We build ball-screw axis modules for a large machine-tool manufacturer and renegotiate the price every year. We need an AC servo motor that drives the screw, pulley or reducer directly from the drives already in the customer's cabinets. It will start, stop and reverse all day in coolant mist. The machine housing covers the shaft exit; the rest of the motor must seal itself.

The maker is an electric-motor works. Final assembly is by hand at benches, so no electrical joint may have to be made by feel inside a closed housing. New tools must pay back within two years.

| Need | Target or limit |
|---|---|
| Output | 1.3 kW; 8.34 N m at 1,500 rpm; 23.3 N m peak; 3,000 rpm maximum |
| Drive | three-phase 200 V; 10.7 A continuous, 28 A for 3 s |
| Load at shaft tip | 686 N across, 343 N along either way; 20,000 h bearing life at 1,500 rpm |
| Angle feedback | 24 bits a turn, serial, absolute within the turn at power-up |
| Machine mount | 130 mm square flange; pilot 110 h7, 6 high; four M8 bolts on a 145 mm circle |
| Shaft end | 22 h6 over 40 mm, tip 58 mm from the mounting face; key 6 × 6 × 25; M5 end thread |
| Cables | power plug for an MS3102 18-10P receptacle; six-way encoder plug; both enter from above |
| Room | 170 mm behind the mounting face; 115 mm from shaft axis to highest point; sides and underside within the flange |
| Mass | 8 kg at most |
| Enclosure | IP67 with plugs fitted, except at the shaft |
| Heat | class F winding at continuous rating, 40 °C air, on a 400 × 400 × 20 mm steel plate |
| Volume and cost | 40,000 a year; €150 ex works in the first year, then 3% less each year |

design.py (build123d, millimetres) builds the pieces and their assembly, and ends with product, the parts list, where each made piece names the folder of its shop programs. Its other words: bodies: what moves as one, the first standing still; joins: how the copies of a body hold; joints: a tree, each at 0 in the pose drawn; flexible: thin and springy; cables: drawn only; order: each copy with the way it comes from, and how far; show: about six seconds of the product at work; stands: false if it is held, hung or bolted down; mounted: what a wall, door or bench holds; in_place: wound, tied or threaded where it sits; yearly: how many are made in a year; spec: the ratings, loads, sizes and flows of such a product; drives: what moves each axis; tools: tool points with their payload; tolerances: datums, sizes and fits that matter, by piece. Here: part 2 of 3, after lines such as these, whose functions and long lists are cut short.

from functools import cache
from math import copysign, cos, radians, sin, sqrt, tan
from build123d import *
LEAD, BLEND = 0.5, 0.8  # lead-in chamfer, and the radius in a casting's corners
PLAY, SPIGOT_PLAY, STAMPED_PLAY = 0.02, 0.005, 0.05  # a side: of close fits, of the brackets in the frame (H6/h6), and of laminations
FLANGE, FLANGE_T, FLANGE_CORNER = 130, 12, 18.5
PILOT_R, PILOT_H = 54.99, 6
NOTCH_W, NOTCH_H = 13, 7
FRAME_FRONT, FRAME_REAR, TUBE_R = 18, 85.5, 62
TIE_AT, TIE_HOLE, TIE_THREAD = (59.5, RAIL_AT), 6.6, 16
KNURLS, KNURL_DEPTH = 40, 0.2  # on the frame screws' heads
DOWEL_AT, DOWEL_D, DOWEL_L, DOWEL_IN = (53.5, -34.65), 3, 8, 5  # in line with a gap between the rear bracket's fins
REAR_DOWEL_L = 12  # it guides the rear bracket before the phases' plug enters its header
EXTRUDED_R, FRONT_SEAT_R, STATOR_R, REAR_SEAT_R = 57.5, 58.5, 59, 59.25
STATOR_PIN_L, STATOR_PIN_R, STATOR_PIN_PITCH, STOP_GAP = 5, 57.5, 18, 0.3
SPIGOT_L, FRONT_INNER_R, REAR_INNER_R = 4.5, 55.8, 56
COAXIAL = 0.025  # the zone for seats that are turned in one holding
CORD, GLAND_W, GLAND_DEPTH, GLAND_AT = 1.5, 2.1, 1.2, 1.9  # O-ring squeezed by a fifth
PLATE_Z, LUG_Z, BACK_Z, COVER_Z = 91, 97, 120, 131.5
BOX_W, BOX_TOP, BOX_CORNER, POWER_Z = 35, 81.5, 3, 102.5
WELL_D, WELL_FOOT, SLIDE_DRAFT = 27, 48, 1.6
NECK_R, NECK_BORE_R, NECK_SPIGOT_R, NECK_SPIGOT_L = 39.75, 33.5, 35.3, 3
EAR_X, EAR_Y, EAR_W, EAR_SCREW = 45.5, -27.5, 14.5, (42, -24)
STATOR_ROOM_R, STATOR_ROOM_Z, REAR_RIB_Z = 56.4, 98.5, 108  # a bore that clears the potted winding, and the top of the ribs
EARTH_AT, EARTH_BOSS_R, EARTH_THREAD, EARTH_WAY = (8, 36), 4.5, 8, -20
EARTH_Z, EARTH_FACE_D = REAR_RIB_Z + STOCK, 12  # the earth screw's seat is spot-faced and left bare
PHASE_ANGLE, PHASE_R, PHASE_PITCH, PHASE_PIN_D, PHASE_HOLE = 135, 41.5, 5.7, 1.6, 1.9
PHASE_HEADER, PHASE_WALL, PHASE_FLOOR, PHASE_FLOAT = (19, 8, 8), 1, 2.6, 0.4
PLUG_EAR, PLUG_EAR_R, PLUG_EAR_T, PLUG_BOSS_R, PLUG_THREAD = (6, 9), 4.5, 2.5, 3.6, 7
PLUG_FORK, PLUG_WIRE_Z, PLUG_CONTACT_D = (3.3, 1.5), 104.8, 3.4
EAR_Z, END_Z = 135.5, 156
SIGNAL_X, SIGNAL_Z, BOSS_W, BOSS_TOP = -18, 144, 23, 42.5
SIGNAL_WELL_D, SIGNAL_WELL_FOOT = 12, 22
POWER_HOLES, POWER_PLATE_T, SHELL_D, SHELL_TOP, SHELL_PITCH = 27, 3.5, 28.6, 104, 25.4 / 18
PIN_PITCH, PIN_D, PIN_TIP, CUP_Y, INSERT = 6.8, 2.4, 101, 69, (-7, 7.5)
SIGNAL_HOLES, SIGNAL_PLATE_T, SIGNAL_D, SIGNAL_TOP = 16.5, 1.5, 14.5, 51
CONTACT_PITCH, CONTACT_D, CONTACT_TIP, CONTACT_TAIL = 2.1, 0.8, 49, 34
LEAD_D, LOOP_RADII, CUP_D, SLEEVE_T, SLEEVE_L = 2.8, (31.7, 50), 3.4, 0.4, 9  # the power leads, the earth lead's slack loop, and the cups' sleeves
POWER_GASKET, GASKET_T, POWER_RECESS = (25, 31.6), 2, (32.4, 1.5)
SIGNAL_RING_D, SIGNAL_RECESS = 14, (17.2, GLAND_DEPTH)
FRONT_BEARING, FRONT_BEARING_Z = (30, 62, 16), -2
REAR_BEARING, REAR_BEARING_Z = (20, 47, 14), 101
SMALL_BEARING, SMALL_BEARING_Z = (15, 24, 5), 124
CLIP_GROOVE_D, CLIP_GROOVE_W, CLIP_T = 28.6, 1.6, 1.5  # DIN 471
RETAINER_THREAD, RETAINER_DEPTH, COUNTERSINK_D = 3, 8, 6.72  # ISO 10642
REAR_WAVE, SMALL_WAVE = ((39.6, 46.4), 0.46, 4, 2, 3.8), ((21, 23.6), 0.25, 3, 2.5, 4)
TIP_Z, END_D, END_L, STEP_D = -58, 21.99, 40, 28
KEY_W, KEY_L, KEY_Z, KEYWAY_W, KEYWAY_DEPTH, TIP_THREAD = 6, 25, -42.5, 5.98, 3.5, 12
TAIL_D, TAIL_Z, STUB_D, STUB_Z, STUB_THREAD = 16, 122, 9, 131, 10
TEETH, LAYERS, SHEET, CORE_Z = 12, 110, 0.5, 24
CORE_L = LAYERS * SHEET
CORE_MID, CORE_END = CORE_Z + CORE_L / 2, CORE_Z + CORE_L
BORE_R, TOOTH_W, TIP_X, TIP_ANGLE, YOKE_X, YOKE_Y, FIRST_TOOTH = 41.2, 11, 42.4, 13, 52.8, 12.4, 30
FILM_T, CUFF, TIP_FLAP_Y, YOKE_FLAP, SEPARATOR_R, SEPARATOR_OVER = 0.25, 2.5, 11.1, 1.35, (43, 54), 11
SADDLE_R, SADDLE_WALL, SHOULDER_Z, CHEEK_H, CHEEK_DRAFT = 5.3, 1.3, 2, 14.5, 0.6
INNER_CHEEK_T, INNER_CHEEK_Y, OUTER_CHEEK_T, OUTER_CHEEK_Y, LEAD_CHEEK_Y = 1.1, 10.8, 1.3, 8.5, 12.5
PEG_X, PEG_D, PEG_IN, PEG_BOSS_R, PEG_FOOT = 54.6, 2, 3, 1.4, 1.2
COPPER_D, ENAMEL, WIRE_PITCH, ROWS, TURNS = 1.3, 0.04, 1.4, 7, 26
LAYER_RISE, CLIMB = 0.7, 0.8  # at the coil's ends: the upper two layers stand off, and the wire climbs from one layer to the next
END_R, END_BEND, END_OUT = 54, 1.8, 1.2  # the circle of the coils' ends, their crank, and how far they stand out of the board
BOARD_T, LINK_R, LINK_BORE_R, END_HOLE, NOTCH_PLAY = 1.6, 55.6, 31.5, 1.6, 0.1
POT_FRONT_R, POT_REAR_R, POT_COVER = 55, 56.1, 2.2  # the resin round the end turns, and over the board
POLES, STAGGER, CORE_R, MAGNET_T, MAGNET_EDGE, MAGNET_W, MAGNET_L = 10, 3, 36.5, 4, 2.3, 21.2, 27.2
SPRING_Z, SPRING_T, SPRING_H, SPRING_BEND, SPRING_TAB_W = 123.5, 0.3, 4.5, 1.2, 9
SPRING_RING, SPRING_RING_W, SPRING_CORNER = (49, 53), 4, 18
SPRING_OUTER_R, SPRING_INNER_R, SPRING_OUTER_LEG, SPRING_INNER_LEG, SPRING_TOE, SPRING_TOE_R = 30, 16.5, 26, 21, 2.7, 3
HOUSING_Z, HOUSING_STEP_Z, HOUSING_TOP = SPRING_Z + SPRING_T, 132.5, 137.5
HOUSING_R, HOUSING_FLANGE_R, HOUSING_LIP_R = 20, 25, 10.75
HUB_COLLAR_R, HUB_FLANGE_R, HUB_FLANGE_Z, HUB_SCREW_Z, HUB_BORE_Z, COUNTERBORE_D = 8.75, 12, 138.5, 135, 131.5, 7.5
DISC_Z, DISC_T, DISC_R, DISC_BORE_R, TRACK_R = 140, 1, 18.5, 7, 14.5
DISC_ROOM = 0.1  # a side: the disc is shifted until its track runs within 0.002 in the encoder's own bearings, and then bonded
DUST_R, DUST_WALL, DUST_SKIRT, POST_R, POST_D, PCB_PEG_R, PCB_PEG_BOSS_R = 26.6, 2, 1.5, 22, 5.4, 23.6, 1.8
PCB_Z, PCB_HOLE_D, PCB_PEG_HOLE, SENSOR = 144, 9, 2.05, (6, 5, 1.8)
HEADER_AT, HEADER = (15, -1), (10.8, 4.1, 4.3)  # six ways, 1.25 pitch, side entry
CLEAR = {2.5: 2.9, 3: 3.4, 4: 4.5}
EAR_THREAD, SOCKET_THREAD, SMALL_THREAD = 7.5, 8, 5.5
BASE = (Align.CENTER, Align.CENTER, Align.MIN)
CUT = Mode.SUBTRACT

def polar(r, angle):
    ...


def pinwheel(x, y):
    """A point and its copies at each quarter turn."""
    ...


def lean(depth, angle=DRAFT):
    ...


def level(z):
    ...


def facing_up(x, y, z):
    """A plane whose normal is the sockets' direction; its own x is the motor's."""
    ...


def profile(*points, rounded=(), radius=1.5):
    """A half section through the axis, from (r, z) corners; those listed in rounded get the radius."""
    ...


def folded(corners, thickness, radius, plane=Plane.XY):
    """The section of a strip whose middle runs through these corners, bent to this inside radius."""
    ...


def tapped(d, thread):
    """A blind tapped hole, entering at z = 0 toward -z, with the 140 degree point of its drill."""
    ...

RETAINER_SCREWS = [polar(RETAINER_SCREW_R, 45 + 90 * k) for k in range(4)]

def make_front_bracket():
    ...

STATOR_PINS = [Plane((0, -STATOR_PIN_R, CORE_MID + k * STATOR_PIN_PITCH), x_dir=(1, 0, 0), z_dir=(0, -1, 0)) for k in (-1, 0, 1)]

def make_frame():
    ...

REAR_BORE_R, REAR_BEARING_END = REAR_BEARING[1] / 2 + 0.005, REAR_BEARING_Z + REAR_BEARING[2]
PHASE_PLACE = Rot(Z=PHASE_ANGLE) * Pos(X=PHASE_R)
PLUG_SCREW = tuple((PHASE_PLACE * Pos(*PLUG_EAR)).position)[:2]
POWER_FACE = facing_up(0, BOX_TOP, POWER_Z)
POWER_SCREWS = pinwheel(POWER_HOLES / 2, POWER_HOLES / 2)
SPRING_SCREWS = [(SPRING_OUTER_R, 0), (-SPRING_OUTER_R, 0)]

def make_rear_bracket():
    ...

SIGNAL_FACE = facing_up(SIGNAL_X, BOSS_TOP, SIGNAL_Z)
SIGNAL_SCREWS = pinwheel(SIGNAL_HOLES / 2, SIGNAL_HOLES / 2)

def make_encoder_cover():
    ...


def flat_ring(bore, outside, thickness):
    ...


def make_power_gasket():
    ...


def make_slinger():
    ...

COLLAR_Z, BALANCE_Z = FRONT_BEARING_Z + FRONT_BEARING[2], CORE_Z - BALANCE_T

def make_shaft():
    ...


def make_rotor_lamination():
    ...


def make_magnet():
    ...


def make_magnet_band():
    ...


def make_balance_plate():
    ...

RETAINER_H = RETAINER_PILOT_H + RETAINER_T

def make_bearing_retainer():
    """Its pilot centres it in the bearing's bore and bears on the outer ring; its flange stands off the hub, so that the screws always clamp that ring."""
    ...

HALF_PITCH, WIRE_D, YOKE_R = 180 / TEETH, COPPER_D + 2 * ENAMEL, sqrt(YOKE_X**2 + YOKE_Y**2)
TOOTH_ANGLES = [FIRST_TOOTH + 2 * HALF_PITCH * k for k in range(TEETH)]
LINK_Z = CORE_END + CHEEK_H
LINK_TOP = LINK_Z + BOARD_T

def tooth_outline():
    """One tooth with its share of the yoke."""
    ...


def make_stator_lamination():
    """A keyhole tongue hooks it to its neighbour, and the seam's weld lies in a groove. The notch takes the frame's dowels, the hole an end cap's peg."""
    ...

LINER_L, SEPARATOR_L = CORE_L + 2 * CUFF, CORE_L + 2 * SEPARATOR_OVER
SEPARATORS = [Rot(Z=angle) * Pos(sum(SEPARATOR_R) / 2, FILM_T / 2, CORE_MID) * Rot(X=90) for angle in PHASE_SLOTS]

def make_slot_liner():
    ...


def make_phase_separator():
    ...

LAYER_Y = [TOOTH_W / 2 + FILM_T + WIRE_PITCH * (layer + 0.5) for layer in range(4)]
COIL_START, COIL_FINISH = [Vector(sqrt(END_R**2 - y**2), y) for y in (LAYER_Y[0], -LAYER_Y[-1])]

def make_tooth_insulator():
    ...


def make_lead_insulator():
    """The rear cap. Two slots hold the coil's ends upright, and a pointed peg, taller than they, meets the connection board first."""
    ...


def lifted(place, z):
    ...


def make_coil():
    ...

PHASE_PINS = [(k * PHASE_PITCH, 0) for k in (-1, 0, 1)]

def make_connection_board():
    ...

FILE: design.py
def tooth_room():
    """What one wound tooth keeps free of resin. The resin between the turns and in the slots' mouths is left out"""
    wide, foot, back = LAYER_Y[-1] + WIRE_PITCH / 2, CORE_Z - CHEEK_H, YOKE_X + OUTER_CHEEK_T
    flap = [(TIP_X - 1, wide), (YOKE_X - 2 * FILM_T, wide), polar(YOKE_R - 2 * FILM_T, HALF_PITCH), polar(YOKE_R, HALF_PITCH), (YOKE_X, YOKE_Y)]
    with BuildPart() as room:
        extrude(Pos(Z=CORE_Z) * tooth_outline(), amount=CORE_L, dir=(0, 0, 1))
        with BuildSketch(level(CORE_Z - CUFF)):
            Polygon(*[(x, -y) for x, y in flap], *flap[::-1], align=None)
        extrude(amount=LINER_L)
        with BuildSketch(Plane.YZ.offset(TIP_X - 1)):
            with Locations((0, CORE_MID)):
                RectangleRounded(2 * wide, CORE_L + 2 * (SHOULDER_Z + LAYER_RISE + wide), wide - CLIMB - LAYER_RISE)
        extrude(amount=YOKE_X - TIP_X + 1)
        for z, y in ((foot, OUTER_CHEEK_Y), (CORE_END, LEAD_CHEEK_Y)):
            with Locations(((YOKE_X + back) / 2, 0, z)):
                Box(OUTER_CHEEK_T, 2 * y, CHEEK_H, align=BASE)
        with Locations((PEG_X, 0, CORE_Z - PEG_FOOT)):
            Cylinder(PEG_BOSS_R, LINK_Z - CORE_Z + PEG_FOOT, align=BASE)
        with Locations((PEG_X, 0, LINK_Z)):
            Cylinder(PEG_D / 2, BOARD_T + POT_COVER, align=BASE)
        with Locations(*[lifted(end, CORE_END + CUFF) for end in (COIL_START, COIL_FINISH)]):
            Cylinder(END_HOLE / 2, LINK_TOP + END_OUT - CORE_END - CUFF, align=BASE)
    return room.part


def make_potting():
    """Cast under vacuum round the coils and the connection board, on a mandrel: it bonds the turns, carries their heat to the iron and holds the board."""
    foot, top, room = CORE_Z - CHEEK_H, LINK_TOP + POT_COVER, tooth_room()
    with BuildPart() as potting:
        revolve(profile((LINK_BORE_R, foot), (POT_FRONT_R, foot), (POT_FRONT_R, CORE_MID), (POT_REAR_R, CORE_MID), (POT_REAR_R, top - LEAD), (POT_REAR_R - LEAD, top),
                        (LINK_BORE_R, top)), Axis.Z)
        with BuildSketch(level(foot)):
            RegularPolygon(TIP_X, TEETH, major_radius=False, rotation=HALF_PITCH)
        extrude(amount=LINK_Z - foot, mode=CUT)
        with Locations((0, 0, LINK_Z)):
            Cylinder(LINK_R, BOARD_T, align=BASE, mode=CUT)
        for angle in TOOTH_ANGLES:
            add(Rot(Z=angle) * room, mode=CUT)
        add([place * make_phase_separator() for place in SEPARATORS], mode=CUT)
        with Locations(Pos(Z=LINK_TOP) * PHASE_PLACE):
            Box(*PHASE_HEADER, align=BASE, mode=CUT)
            with Locations(*PHASE_PINS):
                Cylinder(PHASE_HOLE / 2, 2 * (BOARD_T + END_OUT), mode=CUT)
    return potting.part


# ---------------------------------------------------------------- encoder

TAB_SCREWS = [(0, SPRING_INNER_R), (0, -SPRING_INNER_R)]
POSTS = [polar(POST_R, 90 + 120 * k) for k in range(3)]
PCB_PEGS = [polar(PCB_PEG_R, angle) for angle in (30, 150)]
SENSORS = [(0, -TRACK_R), (0, TRACK_R)]  # opposite each other, so that their mean cancels what run-out is left
SMALL_PLACES = (SMALL_BEARING_Z, SMALL_BEARING_Z + SMALL_BEARING[2] + SMALL_WAVE[3])
SMALL_BORE_R, SMALL_END = SMALL_BEARING[1] / 2 + 0.01, SMALL_PLACES[1] + SMALL_BEARING[2]
HOUSING_BORE = [(SMALL_BORE_R + 0.3, HOUSING_Z), (SMALL_BORE_R, HOUSING_Z + 0.3), (SMALL_BORE_R, SMALL_END), (HOUSING_LIP_R, SMALL_END), (HOUSING_LIP_R, HOUSING_TOP)]
HOUSING_OUTSIDE = [(HOUSING_R - LEAD, HOUSING_Z), (HOUSING_R, HOUSING_Z + LEAD), (HOUSING_R, HOUSING_STEP_Z), (HOUSING_FLANGE_R, HOUSING_STEP_Z),
                   (HOUSING_FLANGE_R, HOUSING_TOP)]


def make_encoder_housing():
    with BuildPart() as housing:
        revolve(profile(*HOUSING_BORE[::-1], *HOUSING_OUTSIDE), Axis.Z)
        add([Pos(x, y, HOUSING_Z) * Rot(X=180) * tapped(2.5, SMALL_THREAD) for x, y in TAB_SCREWS], mode=CUT)
        with Locations(*[(x, y, HOUSING_STEP_Z) for x, y in POSTS]):
            Cylinder(1.25, HOUSING_TOP - HOUSING_STEP_Z, align=BASE, mode=CUT)
    return housing.part


HUB_R, HUB_TOP, DISC_SEAT_R = (SMALL_BEARING[0] - PLAY) / 2, DISC_Z + DISC_T, DISC_BORE_R - DISC_ROOM
HUB_OUTSIDE = [(HUB_R - 0.3, TAIL_Z), (HUB_R, TAIL_Z + 0.3), (HUB_R, SMALL_END), (HUB_COLLAR_R, SMALL_END), (HUB_COLLAR_R, HUB_FLANGE_Z),
               (HUB_FLANGE_R, HUB_FLANGE_Z), (HUB_FLANGE_R, DISC_Z), (DISC_SEAT_R, DISC_Z), (DISC_SEAT_R, HUB_TOP - 0.3), (DISC_SEAT_R - 0.3, HUB_TOP)]
HUB_BORE = [(STUB_D / 2 + 0.3, TAIL_Z), (STUB_D / 2, TAIL_Z + 0.3), (STUB_D / 2, HUB_BORE_Z), (CLEAR[4] / 2, HUB_BORE_Z)]


def make_encoder_hub():
    with BuildPart() as hub:
        revolve(profile(*HUB_OUTSIDE, (COUNTERBORE_D / 2, HUB_TOP), (COUNTERBORE_D / 2, HUB_SCREW_Z), (CLEAR[4] / 2, HUB_SCREW_Z), *HUB_BORE[::-1]), Axis.Z)
    return hub.part


# (direction, the ring's edge, the leg, the screw): two legs stand outside the ring, for the bracket, and two inside it, for the encoder
SPRING_LEGS = [*[(angle, SPRING_RING[0] / 2, SPRING_OUTER_LEG, SPRING_OUTER_R) for angle in (0, 180)],
               *[(angle, SPRING_RING[1] / 2 - SPRING_RING_W, SPRING_INNER_LEG, SPRING_INNER_R) for angle in (90, 270)]]


def spring_ring(z):
    with BuildSketch(level(z)) as ring:
        RectangleRounded(*SPRING_RING, SPRING_CORNER)
        offset(amount=-SPRING_RING_W, mode=CUT)
    return ring.sketch


def leg_path(edge, leg, screw):
    """The middle of a leg, from the ring's edge down to a foot with a screw hole."""
    high, low = SPRING_H - SPRING_T / 2, SPRING_T / 2
    return [(edge, high), (leg, high), (leg, low), (screw + copysign(SPRING_TOE, screw - edge), low)]


def spring_leg(edge, leg, screw):
    with BuildPart() as strip:
        extrude(folded(leg_path(edge, leg, screw), SPRING_T, SPRING_BEND, Plane.XZ), amount=SPRING_TAB_W / 2, both=True)
        fillet(strip.edges().filter_by(Axis.Z).group_by(Axis.X)[-1 if screw > edge else 0], SPRING_TOE_R)
        with Locations((screw, 0)):
            Hole(CLEAR[2.5] / 2)
    return strip.part


def make_spring_plate():
    """The encoder's coupling. Each pair of legs gives sideways one way (160 N/mm) and the ring gives along the axis; round the axis the legs stand on edge."""
    with BuildPart() as plate:
        extrude(spring_ring(SPRING_H - SPRING_T), amount=SPRING_T)
        add([Rot(Z=angle) * spring_leg(*sizes) for angle, *sizes in SPRING_LEGS])
    return plate.part


def make_dust_ring():
    height, skirt_r = PCB_Z - HOUSING_TOP, HOUSING_FLANGE_R + 0.1
    with BuildPart() as ring:
        revolve(profile((skirt_r, 0), (skirt_r + 0.1, -DUST_SKIRT), (DUST_R - 0.1, -DUST_SKIRT), (DUST_R, 0), (DUST_R - lean(height), height),
                        (DUST_R - DUST_WALL - 0.2 + lean(height), height), (DUST_R - DUST_WALL - 0.2, 0)), Axis.Z)
        with Locations(*POSTS):
            Cone(POST_D / 2 + 0.3, POST_D / 2 + 0.3 - lean(height), height, align=BASE)
            Cone(CLEAR[2.5] / 2, CLEAR[2.5] / 2 + lean(height), height, align=BASE, mode=CUT)
        # two pegs locate the board
        with Locations(*PCB_PEGS):
            Cone(PCB_PEG_BOSS_R, PCB_PEG_BOSS_R - lean(height), height, align=BASE)
        with Locations(*[(x, y, height) for x, y in PCB_PEGS]):
            Cone(PEG_D / 2, PEG_D / 2 - lean(BOARD_T, 5), BOARD_T, align=BASE)
    return ring.part


def make_encoder_board():
    with BuildPart() as board:
        Cylinder(DUST_R, BOARD_T, align=BASE)
        Hole(PCB_HOLE_D / 2)
        with Locations(*POSTS):
            Hole(1.35)
        with Locations(*PCB_PEGS):
            Hole(PCB_PEG_HOLE / 2)
    return board.part


# ---------------------------------------------------------------- bought parts


def make_code_disc():
    with BuildPart() as disc:
        Cylinder(DISC_R, DISC_T, align=BASE)
        Hole(DISC_BORE_R)
        chamfer(disc.edges().filter_by(GeomType.CIRCLE), 0.2)
    return disc.part


def make_optical_sensor():
    with BuildPart() as sensor:
        Box(*SENSOR, align=BASE)
    return sensor.part


def make_board_header():
    """The mouth faces +y; the rib in it keys the plug."""
    w, d, h = HEADER
    with BuildPart() as header:
        Box(w, d, h, align=BASE)
        with Locations((0, 0.6, 0.6)):
            Box(w - 1.6, d, h - 1.2, align=BASE, mode=CUT)
        with Locations((2, 0, h - 1.2)):
            Box(0.8, d, 0.6, align=BASE)
    return header.part


def make_harness_plug():
    w, d, h = HEADER
    with BuildPart() as plug:
        with Locations((0, 0.6 - d / 2 + 2.85, 0.6)):
            Box(w - 1.6 + PLAY, 5.7, h - 1.2, align=BASE)
        with Locations((2, 0, h - 1.2)):
            Box(0.9, d + 0.4, 0.6, align=BASE, mode=CUT)
    return plug.part


def make_power_socket():
    """Shell with its insert, standing on the underside of its plate; the key lies toward +x."""
    r, top, mouth, (back, face) = SHELL_D / 2, SHELL_TOP - BOX_TOP, SHELL_D / 2 - 1.9, INSERT
    crests = [top - 1.2 - k * SHELL_PITCH for k in range(11)]
    thread = [point for z in crests for point in ((r, z), (r, z - 0.3), (r - 0.55, z - 0.3 - (SHELL_PITCH - 0.3) / 2))]
    with BuildPart() as socket:
        with BuildSketch():
            RectangleRounded(BOX_W, BOX_W, 4)
        extrude(amount=POWER_PLATE_T)
        revolve(profile((0, face), (mouth, face), (mouth, top - LEAD), (mouth + LEAD, top), (r - 0.7, top), *thread, (r - 0.55, 0),
                        (WELL_D / 2 - 1.5, 0), (WELL_D / 2 - 1.5, back), (0, back)), Axis.Z)
        with Locations((mouth, 0, face)):
            Box(2.6, 3.2, 14, align=BASE)
        with Locations(*POWER_SCREWS):
            Hole(1.6)
        with GridLocations(PIN_PITCH, PIN_PITCH, 2, 2):
            Hole(PIN_D / 2)
    return socket.part


def make_power_pin():
    """A size 12 contact with its solder cup, placed like the socket; a collar holds it on each side of the insert."""
    r, tip, cup, (back, face) = PIN_D / 2, PIN_TIP - BOX_TOP, CUP_Y - BOX_TOP, INSERT
    with BuildPart() as pin:
        revolve(profile((0, tip), (r, tip), (r, face + 0.5), (r + 0.4, face), (r, face), (r, back), (CUP_D / 2, back), (CUP_D / 2, cup), (r, cup), (r, cup + 3),
                        (0, cup + 3), rounded=(1,), radius=r - 0.2), Axis.Z)
    return pin.part


CONTACTS = [(side * CONTACT_PITCH / 2, (k + side / 4) * CONTACT_PITCH) for side in (-1, 1) for k in (-1, 0, 1)]


def make_signal_socket():
    r, top, mouth = SIGNAL_D / 2, SIGNAL_TOP - BOSS_TOP, SIGNAL_D / 2 - 1.3
    with BuildPart() as socket:
        with BuildSketch():
            RectangleRounded(BOSS_W, BOSS_W, 2)
        extrude(amount=SIGNAL_PLATE_T)
        revolve(profile((0, 3), (mouth, 3), (mouth, top), (r - LEAD, top), (r, top - LEAD), (r, 0), (SIGNAL_WELL_D / 2 - 0.8, 0),
                        (SIGNAL_WELL_D / 2 - 0.8, -5), (0, -5)), Axis.Z)
        with Locations((mouth, 0, 3)):
            Box(1.6, 1.6, top - 4, align=BASE)
        with Locations(*SIGNAL_SCREWS):
            Hole(1.35)
        with Locations(*CONTACTS):
            Hole((CONTACT_D - PLAY) / 2)
    return socket.part


def make_signal_contact():
    with BuildPart() as contact:
        with Locations((0, 0, CONTACT_TAIL - BOSS_TOP)):
            Cylinder(CONTACT_D / 2, CONTACT_TIP - CONTACT_TAIL, align=BASE)
    return contact.part


LUG_T, LUG_L, LOCK_WASHER = 0.8, 12, (4.3, 8, 0.5)
EARTH_LUG_Z = EARTH_Z - LOCK_WASHER[2]  # one washer bites into the casting and the lug, the other locks the screw


def make_earth_lug():
    with BuildPart() as lug:
        with BuildSketch():
            Circle(4)
            Rectangle(4, LUG_L, align=(Align.CENTER, Align.MIN))
            Circle(2.15, mode=CUT)
        extrude(amount=LUG_T)
        with BuildSketch(facing_up(0, LUG_L - 5, 2.1)):
            Circle(2.1)
            Circle(1.3, mode=CUT)
        extrude(amount=5)
    return lug.part


def phase_section(grow):
    """The mouth of the phases' header, with a cut corner that keys the plug."""
    with BuildSketch() as section:
        Rectangle(*[side - 2 * (PHASE_WALL - grow) for side in PHASE_HEADER[:2]])
        chamfer(section.vertices().sort_by_distance(PHASE_HEADER[:2])[0], 1.5)
    return section.sketch


def make_phase_header():
    """Upright on the connection board; its floor stands above the resin."""
    with BuildPart() as header:
        Box(*PHASE_HEADER, align=BASE)
        extrude(Pos(Z=PHASE_FLOOR) * phase_section(0), amount=PHASE_HEADER[2], mode=CUT)
        chamfer(header.faces().sort_by(Axis.Z)[-1].inner_wires()[0].edges(), LEAD)
        with Locations(*PHASE_PINS):
            Hole(PHASE_PIN_D / 2)
    return header.part


def make_phase_pin():
    with BuildPart() as pin:
        with Locations((0, 0, -BOARD_T - END_OUT)):
            Cylinder(PHASE_PIN_D / 2, END_OUT + BOARD_T + PHASE_HEADER[2] - LEAD, align=BASE)
        chamfer(pin.edges().filter_by(GeomType.CIRCLE), 0.3)
    return pin.part


PLUG_NOSE, PLUG_WIRE = LINK_TOP + PHASE_FLOOR + LEAD - REAR_RIB_Z, PLUG_WIRE_Z - REAR_RIB_Z
PLUG_CONTACT_L = PLUG_WIRE + LEAD_D / 2 - PLUG_NOSE


def make_phase_plug():
    """Its fork straddles the rib, whose top is at z = 0, and its ear takes a screw. The leads leave toward -y."""
    fork_w, fork_h = PLUG_FORK
    with BuildPart() as plug:
        extrude(Pos(Z=PLUG_NOSE) * phase_section(-PHASE_FLOAT), amount=fork_h - PLUG_NOSE)
        chamfer(plug.edges().group_by(Axis.Z)[0], LEAD)
        Box(PHASE_HEADER[0], fork_w, fork_h, align=BASE, mode=CUT)
        with BuildSketch():
            with Locations(PLUG_EAR):
                Circle(PLUG_EAR_R)
                Rectangle(2 * PLUG_EAR_R, PLUG_EAR[1], align=(Align.CENTER, Align.MAX))
                Circle(CLEAR[4] / 2, mode=CUT)
        extrude(amount=-PLUG_EAR_T)
        with Locations((0, 0, PLUG_NOSE)), Locations(*PHASE_PINS):
            Cylinder(PHASE_PIN_D / 2 + PHASE_FLOAT, LEAD, align=BASE, mode=CUT)
        with Locations((0, 0, PLUG_NOSE + LEAD)), Locations(*PHASE_PINS):
            Cylinder(PLUG_CONTACT_D / 2, PLUG_CONTACT_L, align=BASE, mode=CUT)
        with BuildSketch(Plane.XZ):
            with Locations((0, PLUG_WIRE)), Locations(*PHASE_PINS):
                Circle(LEAD_D / 2)
        extrude(amount=PHASE_HEADER[1], mode=CUT)
    return plug.part


def make_phase_contact():
    """Placed like the plug, and crimped on its lead."""
    with BuildPart() as contact:
        with Locations((0, 0, PLUG_NOSE + LEAD)):
            Cylinder(PLUG_CONTACT_D / 2, PLUG_CONTACT_L, align=BASE)
            Cylinder((PHASE_PIN_D - PLAY) / 2, PHASE_HEADER[2] - PHASE_FLOOR - 2 * LEAD, align=BASE, mode=CUT)
        with BuildSketch(Plane.XZ):
            with Locations((0, PLUG_WIRE)):
                Circle(LEAD_D / 3)
        extrude(amount=PLUG_CONTACT_D, mode=CUT)
    return contact.part


def raceway(bore, outside):
    """Radius of the balls' pitch circle, their diameter, and how far the rings' shoulders stand from that circle."""
    ball = 0.29 * (outside - bore)
    return (bore + outside) / 4, ball, 0.31 * ball


def inner_ring(bore, outside, width):
    pitch_r, ball, shoulder = raceway(bore, outside)
    with BuildPart() as ring:
        revolve(profile((bore / 2, 0), (bore / 2, width), (pitch_r - shoulder, width), (pitch_r - shoulder, 0), rounded=(0, 1), radius=width / 16), Axis.Z)
        with Locations((0, 0, width / 2)):
            Torus(pitch_r, ball / 2 + PLAY, mode=CUT)
    return ring.part


def outer_ring(bore, outside, width):
    """With both seals or shields, and the balls and their cage as one ring"""
    pitch_r, ball, shoulder = raceway(bore, outside)
    lip, seal = pitch_r - shoulder + 0.1, width / 16
    with BuildPart() as ring:
        revolve(profile((outside / 2, 0), (outside / 2, width), (pitch_r + shoulder, width), (pitch_r + shoulder, 0), rounded=(0, 1), radius=width / 16), Axis.Z)
        for z in (seal, width - 2 * seal):
            revolve(profile((lip, z), (pitch_r + ball / 2, z), (pitch_r + ball / 2, z + seal), (lip, z + seal)), Axis.Z)
        with Locations((0, 0, width / 2)):
            Torus(pitch_r, ball / 2)
    return ring.part


def make_circlip():
    with BuildPart() as clip:
        with BuildSketch():
            with Locations((0, -0.8)):
                Circle(CLIP_GROOVE_D / 2 + 2.7)
            with Locations((-3.2, 17), (3.2, 17)):
                Circle(2.5)
                Circle(1, mode=CUT)
            Circle(CLIP_GROOVE_D / 2, mode=CUT)
            Rectangle(1.6, CLIP_GROOVE_D, align=(Align.CENTER, Align.MIN), mode=CUT)
        extrude(amount=CLIP_T)
    return clip.part


def wave_spring(diameters, thickness, waves, fitted, free):
    """Drawn a tenth into its seats."""
    rise = (fitted + 0.2 - thickness) / 2
    rims = [Edge.make_spline([Vector(*polar(d / 2, a), rise * (1 + cos(radians(waves * a))) - 0.1) for a in range(0, 360, 9)], periodic=True) for d in diameters]
    with BuildPart() as washer:
        add(Solid.extrude(Face.make_surface_from_curves(*rims), (0, 0, thickness)))
    return washer.part


def o_ring(middle_r):
    with BuildPart() as ring:
        Torus(middle_r, CORD / 2)
    return ring.part


def make_key():
    with BuildPart() as key:
        with BuildSketch():
            SlotOverall(KEY_L, KEY_W, rotation=90)
        extrude(amount=KEY_W)
        chamfer(key.edges().group_by(Axis.Z)[-1], 0.25)
    return key.part


def dowel_pin(length):
    with BuildPart() as dowel:
        Cylinder(DOWEL_D / 2, length, align=BASE)
        chamfer(dowel.edges().filter_by(GeomType.CIRCLE), 0.3)
    return dowel.part


def socket_screw(d, length, knurled=False):
    """ISO 4762."""
    head, across_flats = {4: (7, 3), 6: (10, 5)}[d]
    with BuildPart() as screw:
        revolve(profile((0, d), (0.45 * head, d), (head / 2, 0.9 * d), (head / 2, 0), (d / 2, 0), (d / 2, 0.1 * d - length), (0.4 * d, -length), (0, -length)), Axis.Z)
        with BuildSketch(level(d)):
            RegularPolygon(across_flats / 2, 6, major_radius=False)
        extrude(amount=-0.55 * d, mode=CUT)
        if knurled:
            with BuildSketch(level(0.1 * d)):
                with PolarLocations(head / 2, KNURLS):
                    RegularPolygon(KNURL_DEPTH, 4)
            extrude(amount=d, mode=CUT)
    return screw.part


def countersunk_screw(d, length):
    """ISO 10642."""
    rim = COUNTERSINK_D / 2
    with BuildPart() as screw:
        revolve(profile((0, 0), (rim, 0), (d / 2, d / 2 - rim), (d / 2, 0.1 * d - length), (0.4 * d, -length), (0, -length)), Axis.Z)
        with BuildSketch():
            RegularPolygon(d / 3, 6, major_radius=False)
        extrude(amount=-0.44 * d, mode=CUT)
    return screw.part


def pan_screw(d, length):
    """ISO 7045, with a cross recess."""
    head, high = {2.5: (5, 2.1), 3: (5.6, 2.4), 4: (8, 3.1)}[d]
    with BuildPart() as screw:
        revolve(profile((0, high), (head / 2, high), (head / 2, 0), (d / 2, 0), (d / 2, 0.12 * d - length), (0.38 * d, -length), (0, -length),
                        rounded=(1,), radius=0.6 * high), Axis.Z)
        with BuildSketch(level(high)):
            Rectangle(0.55 * head, 0.22 * d)
            Rectangle(0.22 * d, 0.55 * head)
        extrude(amount=-0.6 * high, mode=CUT)
    return screw.part


# ---------------------------------------------------------------- assembly

AXIS_HEIGHT = FLANGE / 2
MOTOR = Plane((0, 0, AXIS_HEIGHT), x_dir=(0, 1, 0), z_dir=(1, 0, 0)).location
OVER = Rot(Y=180)


def at(x=0, y=0, z=0):
    return MOTOR * Pos(x, y, z)


def world(x, y, z):
    return [round(v, 2) for v in at(x, y, z).position]


if __name__ == "__main__":
    teeth = [MOTOR * Rot(Z=angle) for angle in TOOTH_ANGLES]
    power, signal = MOTOR * POWER_FACE.location, MOTOR * SIGNAL_FACE.location
    segment, liner, separator, coil = make_stator_lamination(), make_slot_liner(), make_phase_separator(), make_coil()
    insulator, lead_insulator = make_tooth_insulator(), make_lead_insulator()
    lamination, magnet, balance_plate = make_rotor_lamination(), make_magnet(), make_balance_plate()
    pin, contact, dowel, sensor = make_power_pin(), make_signal_contact(), dowel_pin(DOWEL_L), make_optical_sensor()
    stator_dowel, phase_pin, phase_contact = dowel_pin(STATOR_PIN_L), make_phase_pin(), make_phase_contact()
    small_inner, small_outer = inner_ring(*SMALL_BEARING), outer_ring(*SMALL_BEARING)
    tie_screw, retainer_screw = socket_screw(6, 25, knurled=True), countersunk_screw(RETAINER_THREAD, 10)
    lock_washer, sleeve = flat_ring(*LOCK_WASHER), flat_ring(CUP_D - PLAY, CUP_D + 2 * SLEEVE_T, SLEEVE_L)
    m4, m3, short_screw, signal_screw, board_screw = pan_screw(4, 8), pan_screw(3, 10), pan_screw(2.5, 5), pan_screw(2.5, 6), pan_screw(2.5, 12)
    assembly = Compound(children=[
        MOTOR * make_front_bracket(),  # Front bracket-1
        MOTOR * make_frame(),  # Frame-1
        MOTOR * make_rear_bracket(),  # Rear bracket-1
        MOTOR * make_encoder_cover(),  # Encoder cover-1
        *[at(x, y, NOTCH_H) * OVER * tie_screw for x, y in pinwheel(*TIE_AT)],  # Frame screw
        *[at(x, y, LUG_Z) * tie_screw for x, y in pinwheel(*TIE_AT)],  # Frame screw
        at(*DOWEL_AT, FRAME_FRONT + DOWEL_IN - DOWEL_L) * dowel,  # Dowel-1
        at(*DOWEL_AT, FRAME_REAR - DOWEL_IN) * dowel_pin(REAR_DOWEL_L),  # Rear dowel-1
        *[MOTOR * place.location * stator_dowel for place in STATOR_PINS],  # Stator dowel
        at(z=FRAME_FRONT + GLAND_AT) * o_ring(FRONT_SEAT_R - GLAND_DEPTH / 2),  # Front O-ring-1
        at(z=FRAME_REAR - GLAND_AT) * o_ring(REAR_SEAT_R - GLAND_DEPTH / 2),  # Rear O-ring-1
        at(z=COVER_Z + GLAND_DEPTH / 2) * o_ring(NECK_SPIGOT_R + CORD / 2),  # Cover O-ring-1
        *[at(x, y, EAR_Z) * m3 for x, y in pinwheel(*EAR_SCREW)],  # Cover screw
        MOTOR * make_shaft(),  # Shaft-1
        MOTOR * facing_up(0, END_D / 2 - KEYWAY_DEPTH, KEY_Z).location * make_key(),  # Key-1
        *[at(z=z) * balance_plate for z in (BALANCE_Z, CORE_END)],  # Balance plate
        *[at(z=CORE_Z + k * SHEET) * lamination for k in range(LAYERS // 2)],  # Rotor lamination
        *[at(z=CORE_MID + (k + 1) * SHEET) * OVER * lamination for k in range(LAYERS // 2)],  # Rotor lamination
        *[at(z=CORE_MID + row * CORE_L / 4) * Rot(Z=90 - row * STAGGER / 2 + 360 / POLES * k) * magnet for row in (-1, 1) for k in range(POLES)],  # Magnet
        at(z=CORE_Z) * make_magnet_band(),  # Magnet band-1
        at(z=FRONT_BEARING_Z) * inner_ring(*FRONT_BEARING),  # Front bearing inner-1
        at(z=FRONT_BEARING_Z) * outer_ring(*FRONT_BEARING),  # Front bearing outer-1
        at(z=FRONT_BEARING_Z - CLIP_T) * make_circlip(),  # Circlip-1
        at(z=-PILOT_H) * make_slinger(),  # Slinger-1
        at(z=COLLAR_Z) * make_bearing_retainer(),  # Bearing retainer-1

        *[at(x, y, COLLAR_Z + RETAINER_H) * retainer_screw for x, y in RETAINER_SCREWS],  # Retainer screw
        at(z=REAR_BEARING_Z) * inner_ring(*REAR_BEARING),  # Rear bearing inner-1
        at(z=REAR_BEARING_Z) * outer_ring(*REAR_BEARING),  # Rear bearing outer-1
        at(z=REAR_BEARING_END) * wave_spring(*REAR_WAVE),  # Wave washer-1
        *[tooth * Pos(Z=CORE_Z + k * SHEET) * segment for tooth in teeth for k in range(LAYERS)],  # Stator lamination
        *[tooth * Pos(Z=CORE_MID) * Rot(X=turn) * liner for tooth in teeth for turn in (0, 180)],  # Slot liner
        *[tooth * Pos(Z=CORE_Z) * Rot(X=180) * insulator for tooth in teeth],  # Tooth insulator
        *[tooth * Pos(Z=CORE_END) * lead_insulator for tooth in teeth],  # Lead insulator
        *[tooth * Pos(Z=CORE_MID) * coil for tooth in teeth],  # Coil
        *[MOTOR * place * separator for place in SEPARATORS],  # Phase separator
        at(z=LINK_Z) * make_connection_board(),  # Connection board-1
        at(z=LINK_TOP) * PHASE_PLACE * make_phase_header(),  # Phase header-1
        *[at(z=LINK_TOP) * PHASE_PLACE * Pos(place) * phase_pin for place in PHASE_PINS],  # Phase pin
        MOTOR * make_potting(),  # Potting-1
        at(z=REAR_RIB_Z) * PHASE_PLACE * make_phase_plug(),  # Phase plug-1
        *[at(z=REAR_RIB_Z) * PHASE_PLACE * Pos(place) * phase_contact for place in PHASE_PINS],  # Phase contact
        at(*PLUG_SCREW, REAR_RIB_Z - PLUG_EAR_T) * OVER * m4,  # Plug screw-1
        *[at(*EARTH_AT, z) * OVER * lock_washer for z in (EARTH_Z, EARTH_LUG_Z - LUG_T)],  # Lock washer
        at(*EARTH_AT, EARTH_LUG_Z) * Rot(Z=EARTH_WAY - 90) * OVER * make_earth_lug(),  # Earth lug-1
        at(*EARTH_AT, EARTH_LUG_Z - LUG_T - LOCK_WASHER[2]) * OVER * m4,  # Earth screw-1
        power * Pos(Z=-(GASKET_T + POWER_RECESS[1]) / 2) * make_power_gasket(),  # Power gasket-1
        power * make_power_socket(),  # Power socket-1
        *[power * Pos(x, y) * pin for x, y in pinwheel(PIN_PITCH / 2, PIN_PITCH / 2)],  # Power pin
        *[power * Pos(x, y, INSERT[0] - SLEEVE_L) * sleeve for x, y in pinwheel(PIN_PITCH / 2, PIN_PITCH / 2)],  # Cup sleeve
        *[power * Pos(x, y, POWER_PLATE_T) * m3 for x, y in POWER_SCREWS],  # Power socket screw
        MOTOR * make_encoder_housing(),  # Encoder housing-1
        *[at(z=z) * small_inner for z in SMALL_PLACES],  # Encoder bearing inner
        *[at(z=z) * small_outer for z in SMALL_PLACES],  # Encoder bearing outer
        at(z=SMALL_BEARING_Z + SMALL_BEARING[2]) * wave_spring(*SMALL_WAVE),  # Encoder wave washer-1
        MOTOR * make_encoder_hub(),  # Encoder hub-1
        at(z=HUB_SCREW_Z) * socket_screw(4, 12),  # Hub screw-1
        at(z=DISC_Z) * make_code_disc(),  # Code disc-1
        at(z=SPRING_Z) * make_spring_plate(),  # Spring plate-1
        *[at(x, y, SPRING_Z) * OVER * short_screw for x, y in TAB_SCREWS],  # Spring plate screw
        *[at(x, y, HOUSING_Z) * short_screw for x, y in SPRING_SCREWS],  # Spring plate screw
        at(z=HOUSING_TOP) * make_dust_ring(),  # Dust ring-1
        at(z=PCB_Z) * make_encoder_board(),  # Encoder board-1
        *[at(x, y, PCB_Z - SENSOR[2]) * sensor for x, y in SENSORS],  # Optical sensor
        *[at(x, y, PCB_Z + BOARD_T) * board_screw for x, y in POSTS],  # Board screw
        at(*HEADER_AT, PCB_Z + BOARD_T) * make_board_header(),  # Board header-1
        at(*HEADER_AT, PCB_Z + BOARD_T) * make_harness_plug(),  # Harness plug-1
        signal * Pos(Z=-GLAND_DEPTH / 2) * o_ring((SIGNAL_RING_D + CORD) / 2),  # Signal O-ring-1
        signal * make_signal_socket(),  # Signal socket-1
        *[signal * Pos(x, y) * contact for x, y in CONTACTS],  # Signal contact
        *[signal * Pos(x, y, SIGNAL_PLATE_T) * signal_screw for x, y in SIGNAL_SCREWS],  # Signal socket screw
    ])


def copies(piece, count, first=1):
    return [f"{piece}-{n}" for n in range(first, first + count)]


def put(names, way, travel):
    """A step of assembly: the copies come in from this way, given in motor coordinates."""
    x, y, z = way
    return {"put": [names] if isinstance(names, str) else names, "from": [round(z, 4), round(x, 4), round(y, 4)], "travel": travel}


def lead(d, colour, *points):
    """A wire through (place, heading) pairs in motor coordinates."""
    return {"d": d, "finish": f"{colour} plastic", "through": [["stator", world(*place), [round(v, 3) for v in (z, x, y)]] for place, (x, y, z) in points]}


def made(name, material, finish, **words):
    return {name: {"folder": name.lower().replace(" ", "_"), "material": material, "finish": finish, **words}}


def centred(seat_r, face_z, way, bearing_seat):
    """A bracket's tolerances: its spigot, drawn at the middle of h6, and its bearing's seat true to that spigot."""
    land = [0, seat_r - SPIGOT_PLAY, face_z + way * (SPIGOT_L - 2 * LEAD)]
    return {"datums": [[0, TUBE_R - 1, face_z], land], "features": [{"at": land, "size": "js6"}, {"at": bearing_seat, "size": "H7", "position": COAXIAL}]}


FRONT, REAR, UP, DOWN = (0, 0, -1), (0, 0, 1), (0, 1, 0), (0, -1, 0)
STACKS = [copies("Stator lamination", LAYERS, 1 + k * LAYERS) for k in range(TEETH)]
ROTOR_STACK, MAGNETS = copies("Rotor lamination", LAYERS), copies("Magnet", 2 * POLES)
SMALL_PAIRS = [[f"Encoder bearing inner-{n}", f"Encoder bearing outer-{n}"] for n in (1, 2)]


def wound_tooth(k):
    return {"group": f"tooth {k + 1}", "steps": [
        *[put(layer, REAR, 2) for layer in STACKS[k]],
        *[put(f"Slot liner-{2 * k + n}", (*polar(1, TOOTH_ANGLES[k] + turn), 0), 12) for n, turn in ((1, 90), (2, -90))],
        put(f"Tooth insulator-{k + 1}", FRONT, 6), put(f"Lead insulator-{k + 1}", REAR, 6),
        {"put": [f"Coil-{k + 1}"], "in_place": "wound"}]}


def circling(r, angle, z, turn):
    """A place on a circle about the axis, heading anticlockwise (1) or clockwise (-1)."""
    return (*polar(r, angle), z), (*polar(1, angle + 90 * turn), 0)


NEAR_CUPS, FAR_CUPS = POWER_Z - PIN_PITCH / 2, POWER_Z + PIN_PITCH / 2
# Insert 18-10 of MIL-STD-1651: seen on the pins' tips, the letters run clockwise from the key
CUPS = {"A": (1, FAR_CUPS), "B": (-1, FAR_CUPS), "C": (-1, NEAR_CUPS), "D": (1, NEAR_CUPS)}


def to_cup(letter):
    """Up the box, through a sleeve and into a pin's cup."""
    side, z = CUPS[letter]
    return [((side * PIN_PITCH / 2, y, z), UP) for y in (CUP_Y - 5, CUP_Y + 2)]


def phase_lead(n, colour, letter):
    out = (*polar(1, PHASE_ANGLE - 90), 0)
    places = [tuple((PHASE_PLACE * Pos(PHASE_PINS[n][0], -s, PLUG_WIRE_Z)).position) for s in (0, 6)]
    return lead(LEAD_D, colour, *[(place, out) for place in places], *to_cup(letter))


def earth_lead():
    """Its loop leaves it slacker than the phases."""
    (x, y), (inner, outer) = polar(1, EARTH_WAY), LOOP_RADII
    turning = Vector(inner + outer, inner - outer).rotate(Axis.Z, 15) / 2
    return lead(2.6, "green", *[((EARTH_AT[0] + s * x, EARTH_AT[1] + s * y, FAR_CUPS), (x, y, 0)) for s in (LUG_L - 2, LUG_L + 1)],
                circling(inner, 15, FAR_CUPS, -1), ((turning.X, turning.Y, FAR_CUPS), (*polar(1, 15), 0)),
                *[circling(outer, angle, FAR_CUPS, 1) for angle in (15, 45)], circling(outer, 72, POWER_Z, 1), *to_cup("D"))


def signal_wire(n, colour):
    """It loops round the inside of the cover, so that the cover lifts far enough to reach the plug."""
    (dx, dy), spread = CONTACTS[n], 1.25 * (n - 2.5)
    plug = (HEADER_AT[0] + spread, HEADER_AT[1] + 4.2, PCB_Z + BOARD_T + HEADER[2] / 2)
    loop = [circling(29 - spread, angle, plug[2] + 3, -1) for angle in (0, -60, -120, -180)]
    past_board = ((*polar(30.5 - spread / 2, 142), (plug[2] + 2 + SIGNAL_Z - dy) / 2), (0.6, 0.8, -0.5))
    return lead(0.8, colour, (plug, UP), ((22, 13 - spread, plug[2] + 1.5), (1, 0, 0.2)), *loop, past_board,
                *[((SIGNAL_X + dx, y, SIGNAL_Z - dy), UP) for y in (CONTACT_TAIL - 4, CONTACT_TAIL)])


POWER_SOCKET = "CE05-2A18-10PD sealed IP67 box receptacle (mates as MS3102 18-10P), four size 12 pins, 23 A continuous, 500 V"
SIGNAL_SOCKET = "six-way sealed encoder receptacle, 1 A 30 V"
FRONT_BALLS, REAR_BALLS = "ball bearing 6206-2RS C3, 30 x 62 x 16", "ball bearing 6204-2RS C3, 20 x 47 x 14"
SMALL_BALLS = "ball bearing 6802-ZZ P5, 15 x 24 x 5, non-contact shields, low-torque low-outgassing grease"
PHASE_CONNECTOR = "keyed three-way blind-mate {} with its contacts, 5.7 pitch, 30 A 600 V, 150 C"
FILM = "PET"  # class F laminate of polyester film between two aramid papers
LAMINATION_STEEL, BEARING_STEEL, RUBBER = "electrical steel M400-50A", "bearing steel 100Cr6", "rubber NBR"

product = {
    "name": "AC servo motor 1.3 kW, 130 mm flange",
    "yearly": 40000,
    "pieces": {
        **made("Front bracket", "aluminium A380", "#17181b paint"),
        **made("Frame", "aluminium 6063-T6", "#17181b paint"),
        **made("Rear bracket", "aluminium A380", "#17181b paint"),
        **made("Encoder cover", "aluminium A380", "#17181b paint"),
        **made("Shaft", "steel C45", "steel"),
        **made("Rotor lamination", LAMINATION_STEEL, "steel"),
        **made("Balance plate", "sintered stainless steel", "stainless steel"),
        **made("Bearing retainer", "sintered steel", "blackened steel"),
        **made("Stator lamination", LAMINATION_STEEL, "steel"),
        **made("Slot liner", FILM, "#e9e2c8 plastic", flexible=True),
        **made("Phase separator", FILM, "#e9e2c8 plastic", flexible=True),
        **made("Tooth insulator", "PPS-GF40", "#c9b48e plastic"),
        **made("Lead insulator", "PPS-GF40", "#c9b48e plastic"),
        **made("Coil", "copper", "copper", flexible=True),
        **made("Connection board", "FR4", "green plastic"),
        **made("Encoder housing", "aluminium 6061-T6", "aluminium"),
        **made("Encoder hub", "stainless steel 303", "stainless steel"),
        **made("Spring plate", "stainless spring steel 301", "stainless steel", flexible=True),
        **made("Dust ring", "PBT-GF30", "black plastic"),
        **made("Encoder board", "FR4", "green plastic"),
        **made("Power gasket", RUBBER, "black rubber"),
        **made("Slinger", RUBBER, "black rubber"),
        "Potting": {"bought": "filled epoxy potting resin, class F, V0, 1.2 W/m K", "material": "epoxy resin", "finish": "#3a2f2a plastic", "grams": 117},
        "Magnet": {"bought": "sintered NdFeB N45SH arc magnet 21.2 x 27.2 x 4, nickel plated", "material": "NdFeB", "finish": "nickel", "grams": 14.8},
        "Magnet band": {"bought": "resin-impregnated glass banding tape, class F", "material": "glass fibre", "finish": "#d9cf9a plastic", "grams": 6.3},
        "Key": {"bought": "parallel key DIN 6885 A 6x6x25", "material": "steel C45", "finish": "steel", "grams": 6.7},
        "Front bearing inner": {"bought": FRONT_BALLS, "material": BEARING_STEEL, "finish": "steel", "grams": 65},
        "Front bearing outer": {"bought": FRONT_BALLS, "material": BEARING_STEEL, "finish": "steel", "grams": 135},
        "Rear bearing inner": {"bought": REAR_BALLS, "material": BEARING_STEEL, "finish": "steel", "grams": 34},
        "Rear bearing outer": {"bought": REAR_BALLS, "material": BEARING_STEEL, "finish": "steel", "grams": 72},
        "Encoder bearing inner": {"bought": SMALL_BALLS, "material": BEARING_STEEL, "finish": "steel", "grams": 2.5},
        "Encoder bearing outer": {"bought": SMALL_BALLS, "material": BEARING_STEEL, "finish": "steel", "grams": 4.5},
        "Circlip": {"bought": "circlip DIN 471 30x1.5", "material": "spring steel", "finish": "blackened steel", "grams": 3.3, "flexible": True},
        "Wave washer": {"bought": f"wave spring for a 47 bore, 39.6 x 46.4 x 0.46, free height {REAR_WAVE[4]}, 129 N at {REAR_WAVE[3]}", "material": "spring steel",
                        "finish": "blackened steel", "grams": 1.7, "flexible": True},
        "Encoder wave washer": {"bought": f"wave spring for a 24 bore, 21 x 23.6 x {SMALL_WAVE[1]}, free height {SMALL_WAVE[4]}, 15 N at {SMALL_WAVE[3]}",
                                "material": "spring steel", "finish": "blackened steel", "grams": 0.18, "flexible": True},
        "Front O-ring": {"bought": "ORING 114x1.5", "material": RUBBER},
        "Rear O-ring": {"bought": "ORING 115x1.5", "material": RUBBER},
        "Cover O-ring": {"bought": "ORING 70x1.5", "material": RUBBER},
        "Signal O-ring": {"bought": "ORING 14x1.5", "material": RUBBER},
        "Lock washer": {"bought": "serrated lock washer DIN 6798 A 4.3", "material": "spring steel", "finish": "zinc steel", "grams": 0.14},
        "Cup sleeve": {"bought": "heat-shrink sleeve 4.8/2.4, 600 V 135 C", "material": "polyolefin", "finish": "black plastic", "grams": 0.05, "flexible": True},
        "Dowel": {"bought": "ISO2338 3x8"},
        "Rear dowel": {"bought": "ISO2338 3x12"},
        "Stator dowel": {"bought": "ISO2338 3x5"},  # set with sealant
        "Code disc": {"bought": "reflective chromium-on-glass code disc 37 x 14 x 1, 2048 lines and a code track", "material": "glass",
                      "finish": "chrome", "grams": 2.3},
        "Optical sensor": {"bought": "reflective optical encoder sensor with LED: 1 Vpp sine and cosine, serial pole code, 3.3 V 20 mA, 125 C",
                           "material": "epoxy", "finish": "black plastic", "grams": 0.1},
        "Board header": {"bought": "keyed six-way header for a latched plug, side entry, 1.25 pitch, 1 A, 105 C", "material": "PA6", "finish": "white plastic", "grams": 0.3},
        "Harness plug": {"bought": "keyed six-way plug with latch, to mate with the board header, 1.25 pitch, 1 A, 105 C", "material": "PBT", "finish": "white plastic", "grams": 0.2},
        "Phase header": {"bought": PHASE_CONNECTOR.format("header"), "material": "PPS", "finish": "black plastic", "grams": 1.1},
        "Phase pin": {"bought": PHASE_CONNECTOR.format("header"), "material": "brass", "finish": "silver", "grams": 0.2},
        "Phase plug": {"bought": PHASE_CONNECTOR.format("plug"), "material": "PPS", "finish": "white plastic", "grams": 1.3},
        "Phase contact": {"bought": PHASE_CONNECTOR.format("plug"), "material": "copper", "finish": "silver", "grams": 0.5},
        "Power socket": {"bought": POWER_SOCKET, "material": "aluminium", "finish": "#17181b paint", "grams": 27},
        "Power pin": {"bought": POWER_SOCKET, "material": "brass", "finish": "silver", "grams": 1.3},
        "Signal socket": {"bought": SIGNAL_SOCKET, "material": "PBT", "finish": "black plastic", "grams": 3},
        "Signal contact": {"bought": SIGNAL_SOCKET, "material": "brass", "finish": "gold", "grams": 0.07},
        "Earth lug": {"bought": "ring terminal M4 for 2 mm2 wire", "material": "copper", "finish": "tin", "grams": 0.8},
        # the earth screw has its lock washers, and all others a thread-locking patch (DIN 267-28)
        "Frame screw": {"bought": "ISO4762 M6x25", "finish": "nickel"},
        "Retainer screw": {"bought": "ISO10642 M3x10"},  # 0.6 N m
        "Hub screw": {"bought": "ISO4762 M4x12"},
        "Cover screw": {"bought": "ISO7045 M3x10", "finish": "nickel"},
        "Power socket screw": {"bought": "ISO7045 M3x10", "finish": "nickel"},
        "Signal socket screw": {"bought": "ISO7045 M2.5x6", "finish": "nickel"},
        "Spring plate screw": {"bought": "ISO7045 M2.5x5"},
        "Board screw": {"bought": "ISO7045 M2.5x12"},  # 0.15 N m, for the dust ring's posts
        "Earth screw": {"bought": "ISO7045 M4x8"},
        "Plug screw": {"bought": "ISO7045 M4x8"},  # 0.6 N m, for the plug's ear
    },
    "bodies": {
        "stator": ["Front bracket-1"],
        "rotor": ["Shaft-1", "Key-1", *copies("Balance plate", 2), *ROTOR_STACK, *MAGNETS, "Magnet band-1", "Front bearing inner-1", "Circlip-1", "Slinger-1",
                  "Rear bearing inner-1", *copies("Encoder bearing inner", 2), "Encoder hub-1", "Hub screw-1", "Code disc-1"],
    },
    "joins": [
        *[[piece, "Shaft-1", "press"] for piece in ("Key-1", *copies("Balance plate", 2), "Front bearing inner-1", "Rear bearing inner-1", "Slinger-1")],
        *[[dowel, "Frame-1", "press"] for dowel in ("Dowel-1", "Rear dowel-1", *copies("Stator dowel", 3))],
        # the laminations carry a bonding varnish, and are baked into stacks
        *[[a, b, "glue"] for stack in (ROTOR_STACK, *STACKS) for a, b in zip(stack, stack[1:])],
        # the rotor's stack is keyed and pressed on the shaft, and the magnets are bonded to the stack
        *[[layer, "Shaft-1", "press"] for layer in ROTOR_STACK[::13]],
        *[[magnet, ROTOR_STACK[LAYERS // 4 + n // POLES * LAYERS // 2], "glue"] for n, magnet in enumerate(MAGNETS)],  # along its length
        *[["Magnet band-1", magnet, "glue"] for magnet in MAGNETS],
        # the segments are laser-welded into a ring on a mandrel, along their outer seams
        *[[STACKS[k - 1][LAYERS // 2], STACKS[k][LAYERS // 2], "weld"] for k in range(TEETH)],  # at every lamination
        # the ring is shrunk into the frame, wetted with retaining compound that fills the laminations' sheared edges and passes their heat
        *[[stack[k], "Frame-1", "glue"] for stack in STACKS for k in (LAYERS // 4, LAYERS // 2)],  # at every lamination
        # the resin bonds all that it wets
        *[[f"Slot liner-{n + 1}", STACKS[n // 2][LAYERS // 2], "glue"] for n in range(2 * TEETH)],
        *[[f"{cap}-{k + 1}", STACKS[k][end], "glue"] for k in range(TEETH) for cap, end in (("Tooth insulator", 0), ("Lead insulator", -1))],
        *[[f"Coil-{k + 1}", f"{cap}-{k + 1}", "glue"] for k in range(TEETH) for cap in ("Tooth insulator", "Lead insulator")],
        *[[piece, "Potting-1", "glue"] for piece in (*copies("Coil", TEETH), *copies("Phase separator", TEETH // 2), *[stack[-1] for stack in STACKS], "Connection board-1")],
        *[[piece, "Connection board-1", "solder"] for piece in (*copies("Coil", TEETH), *copies("Phase pin", 3))],
        *[[sleeve, pin, "press"] for sleeve, pin in zip(copies("Cup sleeve", 4), copies("Power pin", 4))],  # shrunk on
        # the inner rings are bonded first; the wave washer then pushes the outer rings apart, and they are bonded under that preload
        *[[inner, "Encoder hub-1", "glue"] for inner, _ in SMALL_PAIRS],
        *[[outer, "Encoder housing-1", "glue"] for _, outer in SMALL_PAIRS],
        ["Code disc-1", "Encoder hub-1", "glue"],
        *[[sensor, "Encoder board-1", "solder"] for sensor in copies("Optical sensor", 2)],
        ["Board header-1", "Encoder board-1", "solder"],
        ["Harness plug-1", "Board header-1", "press"],  # it also has a latch
    ],
    "joints": [{"name": "shaft", "type": "hinge", "on": "stator", "moves": "rotor", "at": world(0, 0, CORE_MID), "axis": [-1, 0, 0]}],
    "drives": [{"joint": "shaft", "by": [STACKS[0][LAYERS // 4], "Magnet-1"], "rated": 8.34, "peak": 23.3, "speed": 18000, "brake": False}],
    "tools": [{"on": "Shaft-1", "at": world(0, 0, TIP_Z), "payload_kg": 70}],
    # Power: three phases of 200 V, 10.7 A rated and 28 A for 3 s, from the servo drive through pins A, B, C, the red, white and blue leads
    #   (2 mm2) and the blind-mate plug and header to the connection board; four coils in series a phase, joined in star. Pin D earths the
    #   rear bracket by the green lead; unpainted joint faces and their screws earth the frame, front bracket and cover.
    # Signal: 5 V, 0.2 A from the servo drive through the signal socket and six wires (5 V, 0 V, data +, data -, shield, spare) to the
    #   encoder board. One regulator gives 3.3 V to the two sensors, the converter and its reference, and another to the processor, memory,
    #   thermistor and RS-485 transceiver. The encoder's zero is set against the generated voltage on the test bench, and kept in the memory.
    # There is no brake or fan; fuses, overload protection and safe torque off are in the servo drive.
    "cables": [
        phase_lead(0, "red", "A"), phase_lead(1, "white", "B"), phase_lead(2, "blue", "C"), earth_lead(),
        *[signal_wire(n, colour) for n, colour in enumerate(("orange", "green", "white", "blue", "black", "red"))],
    ],
    "order": [
        *[wound_tooth(k) for k in range(TEETH)],
        {"group": "link", "steps": [{"put": ["Connection board-1"]}, put(["Phase header-1", *copies("Phase pin", 3)], REAR, 5)]},
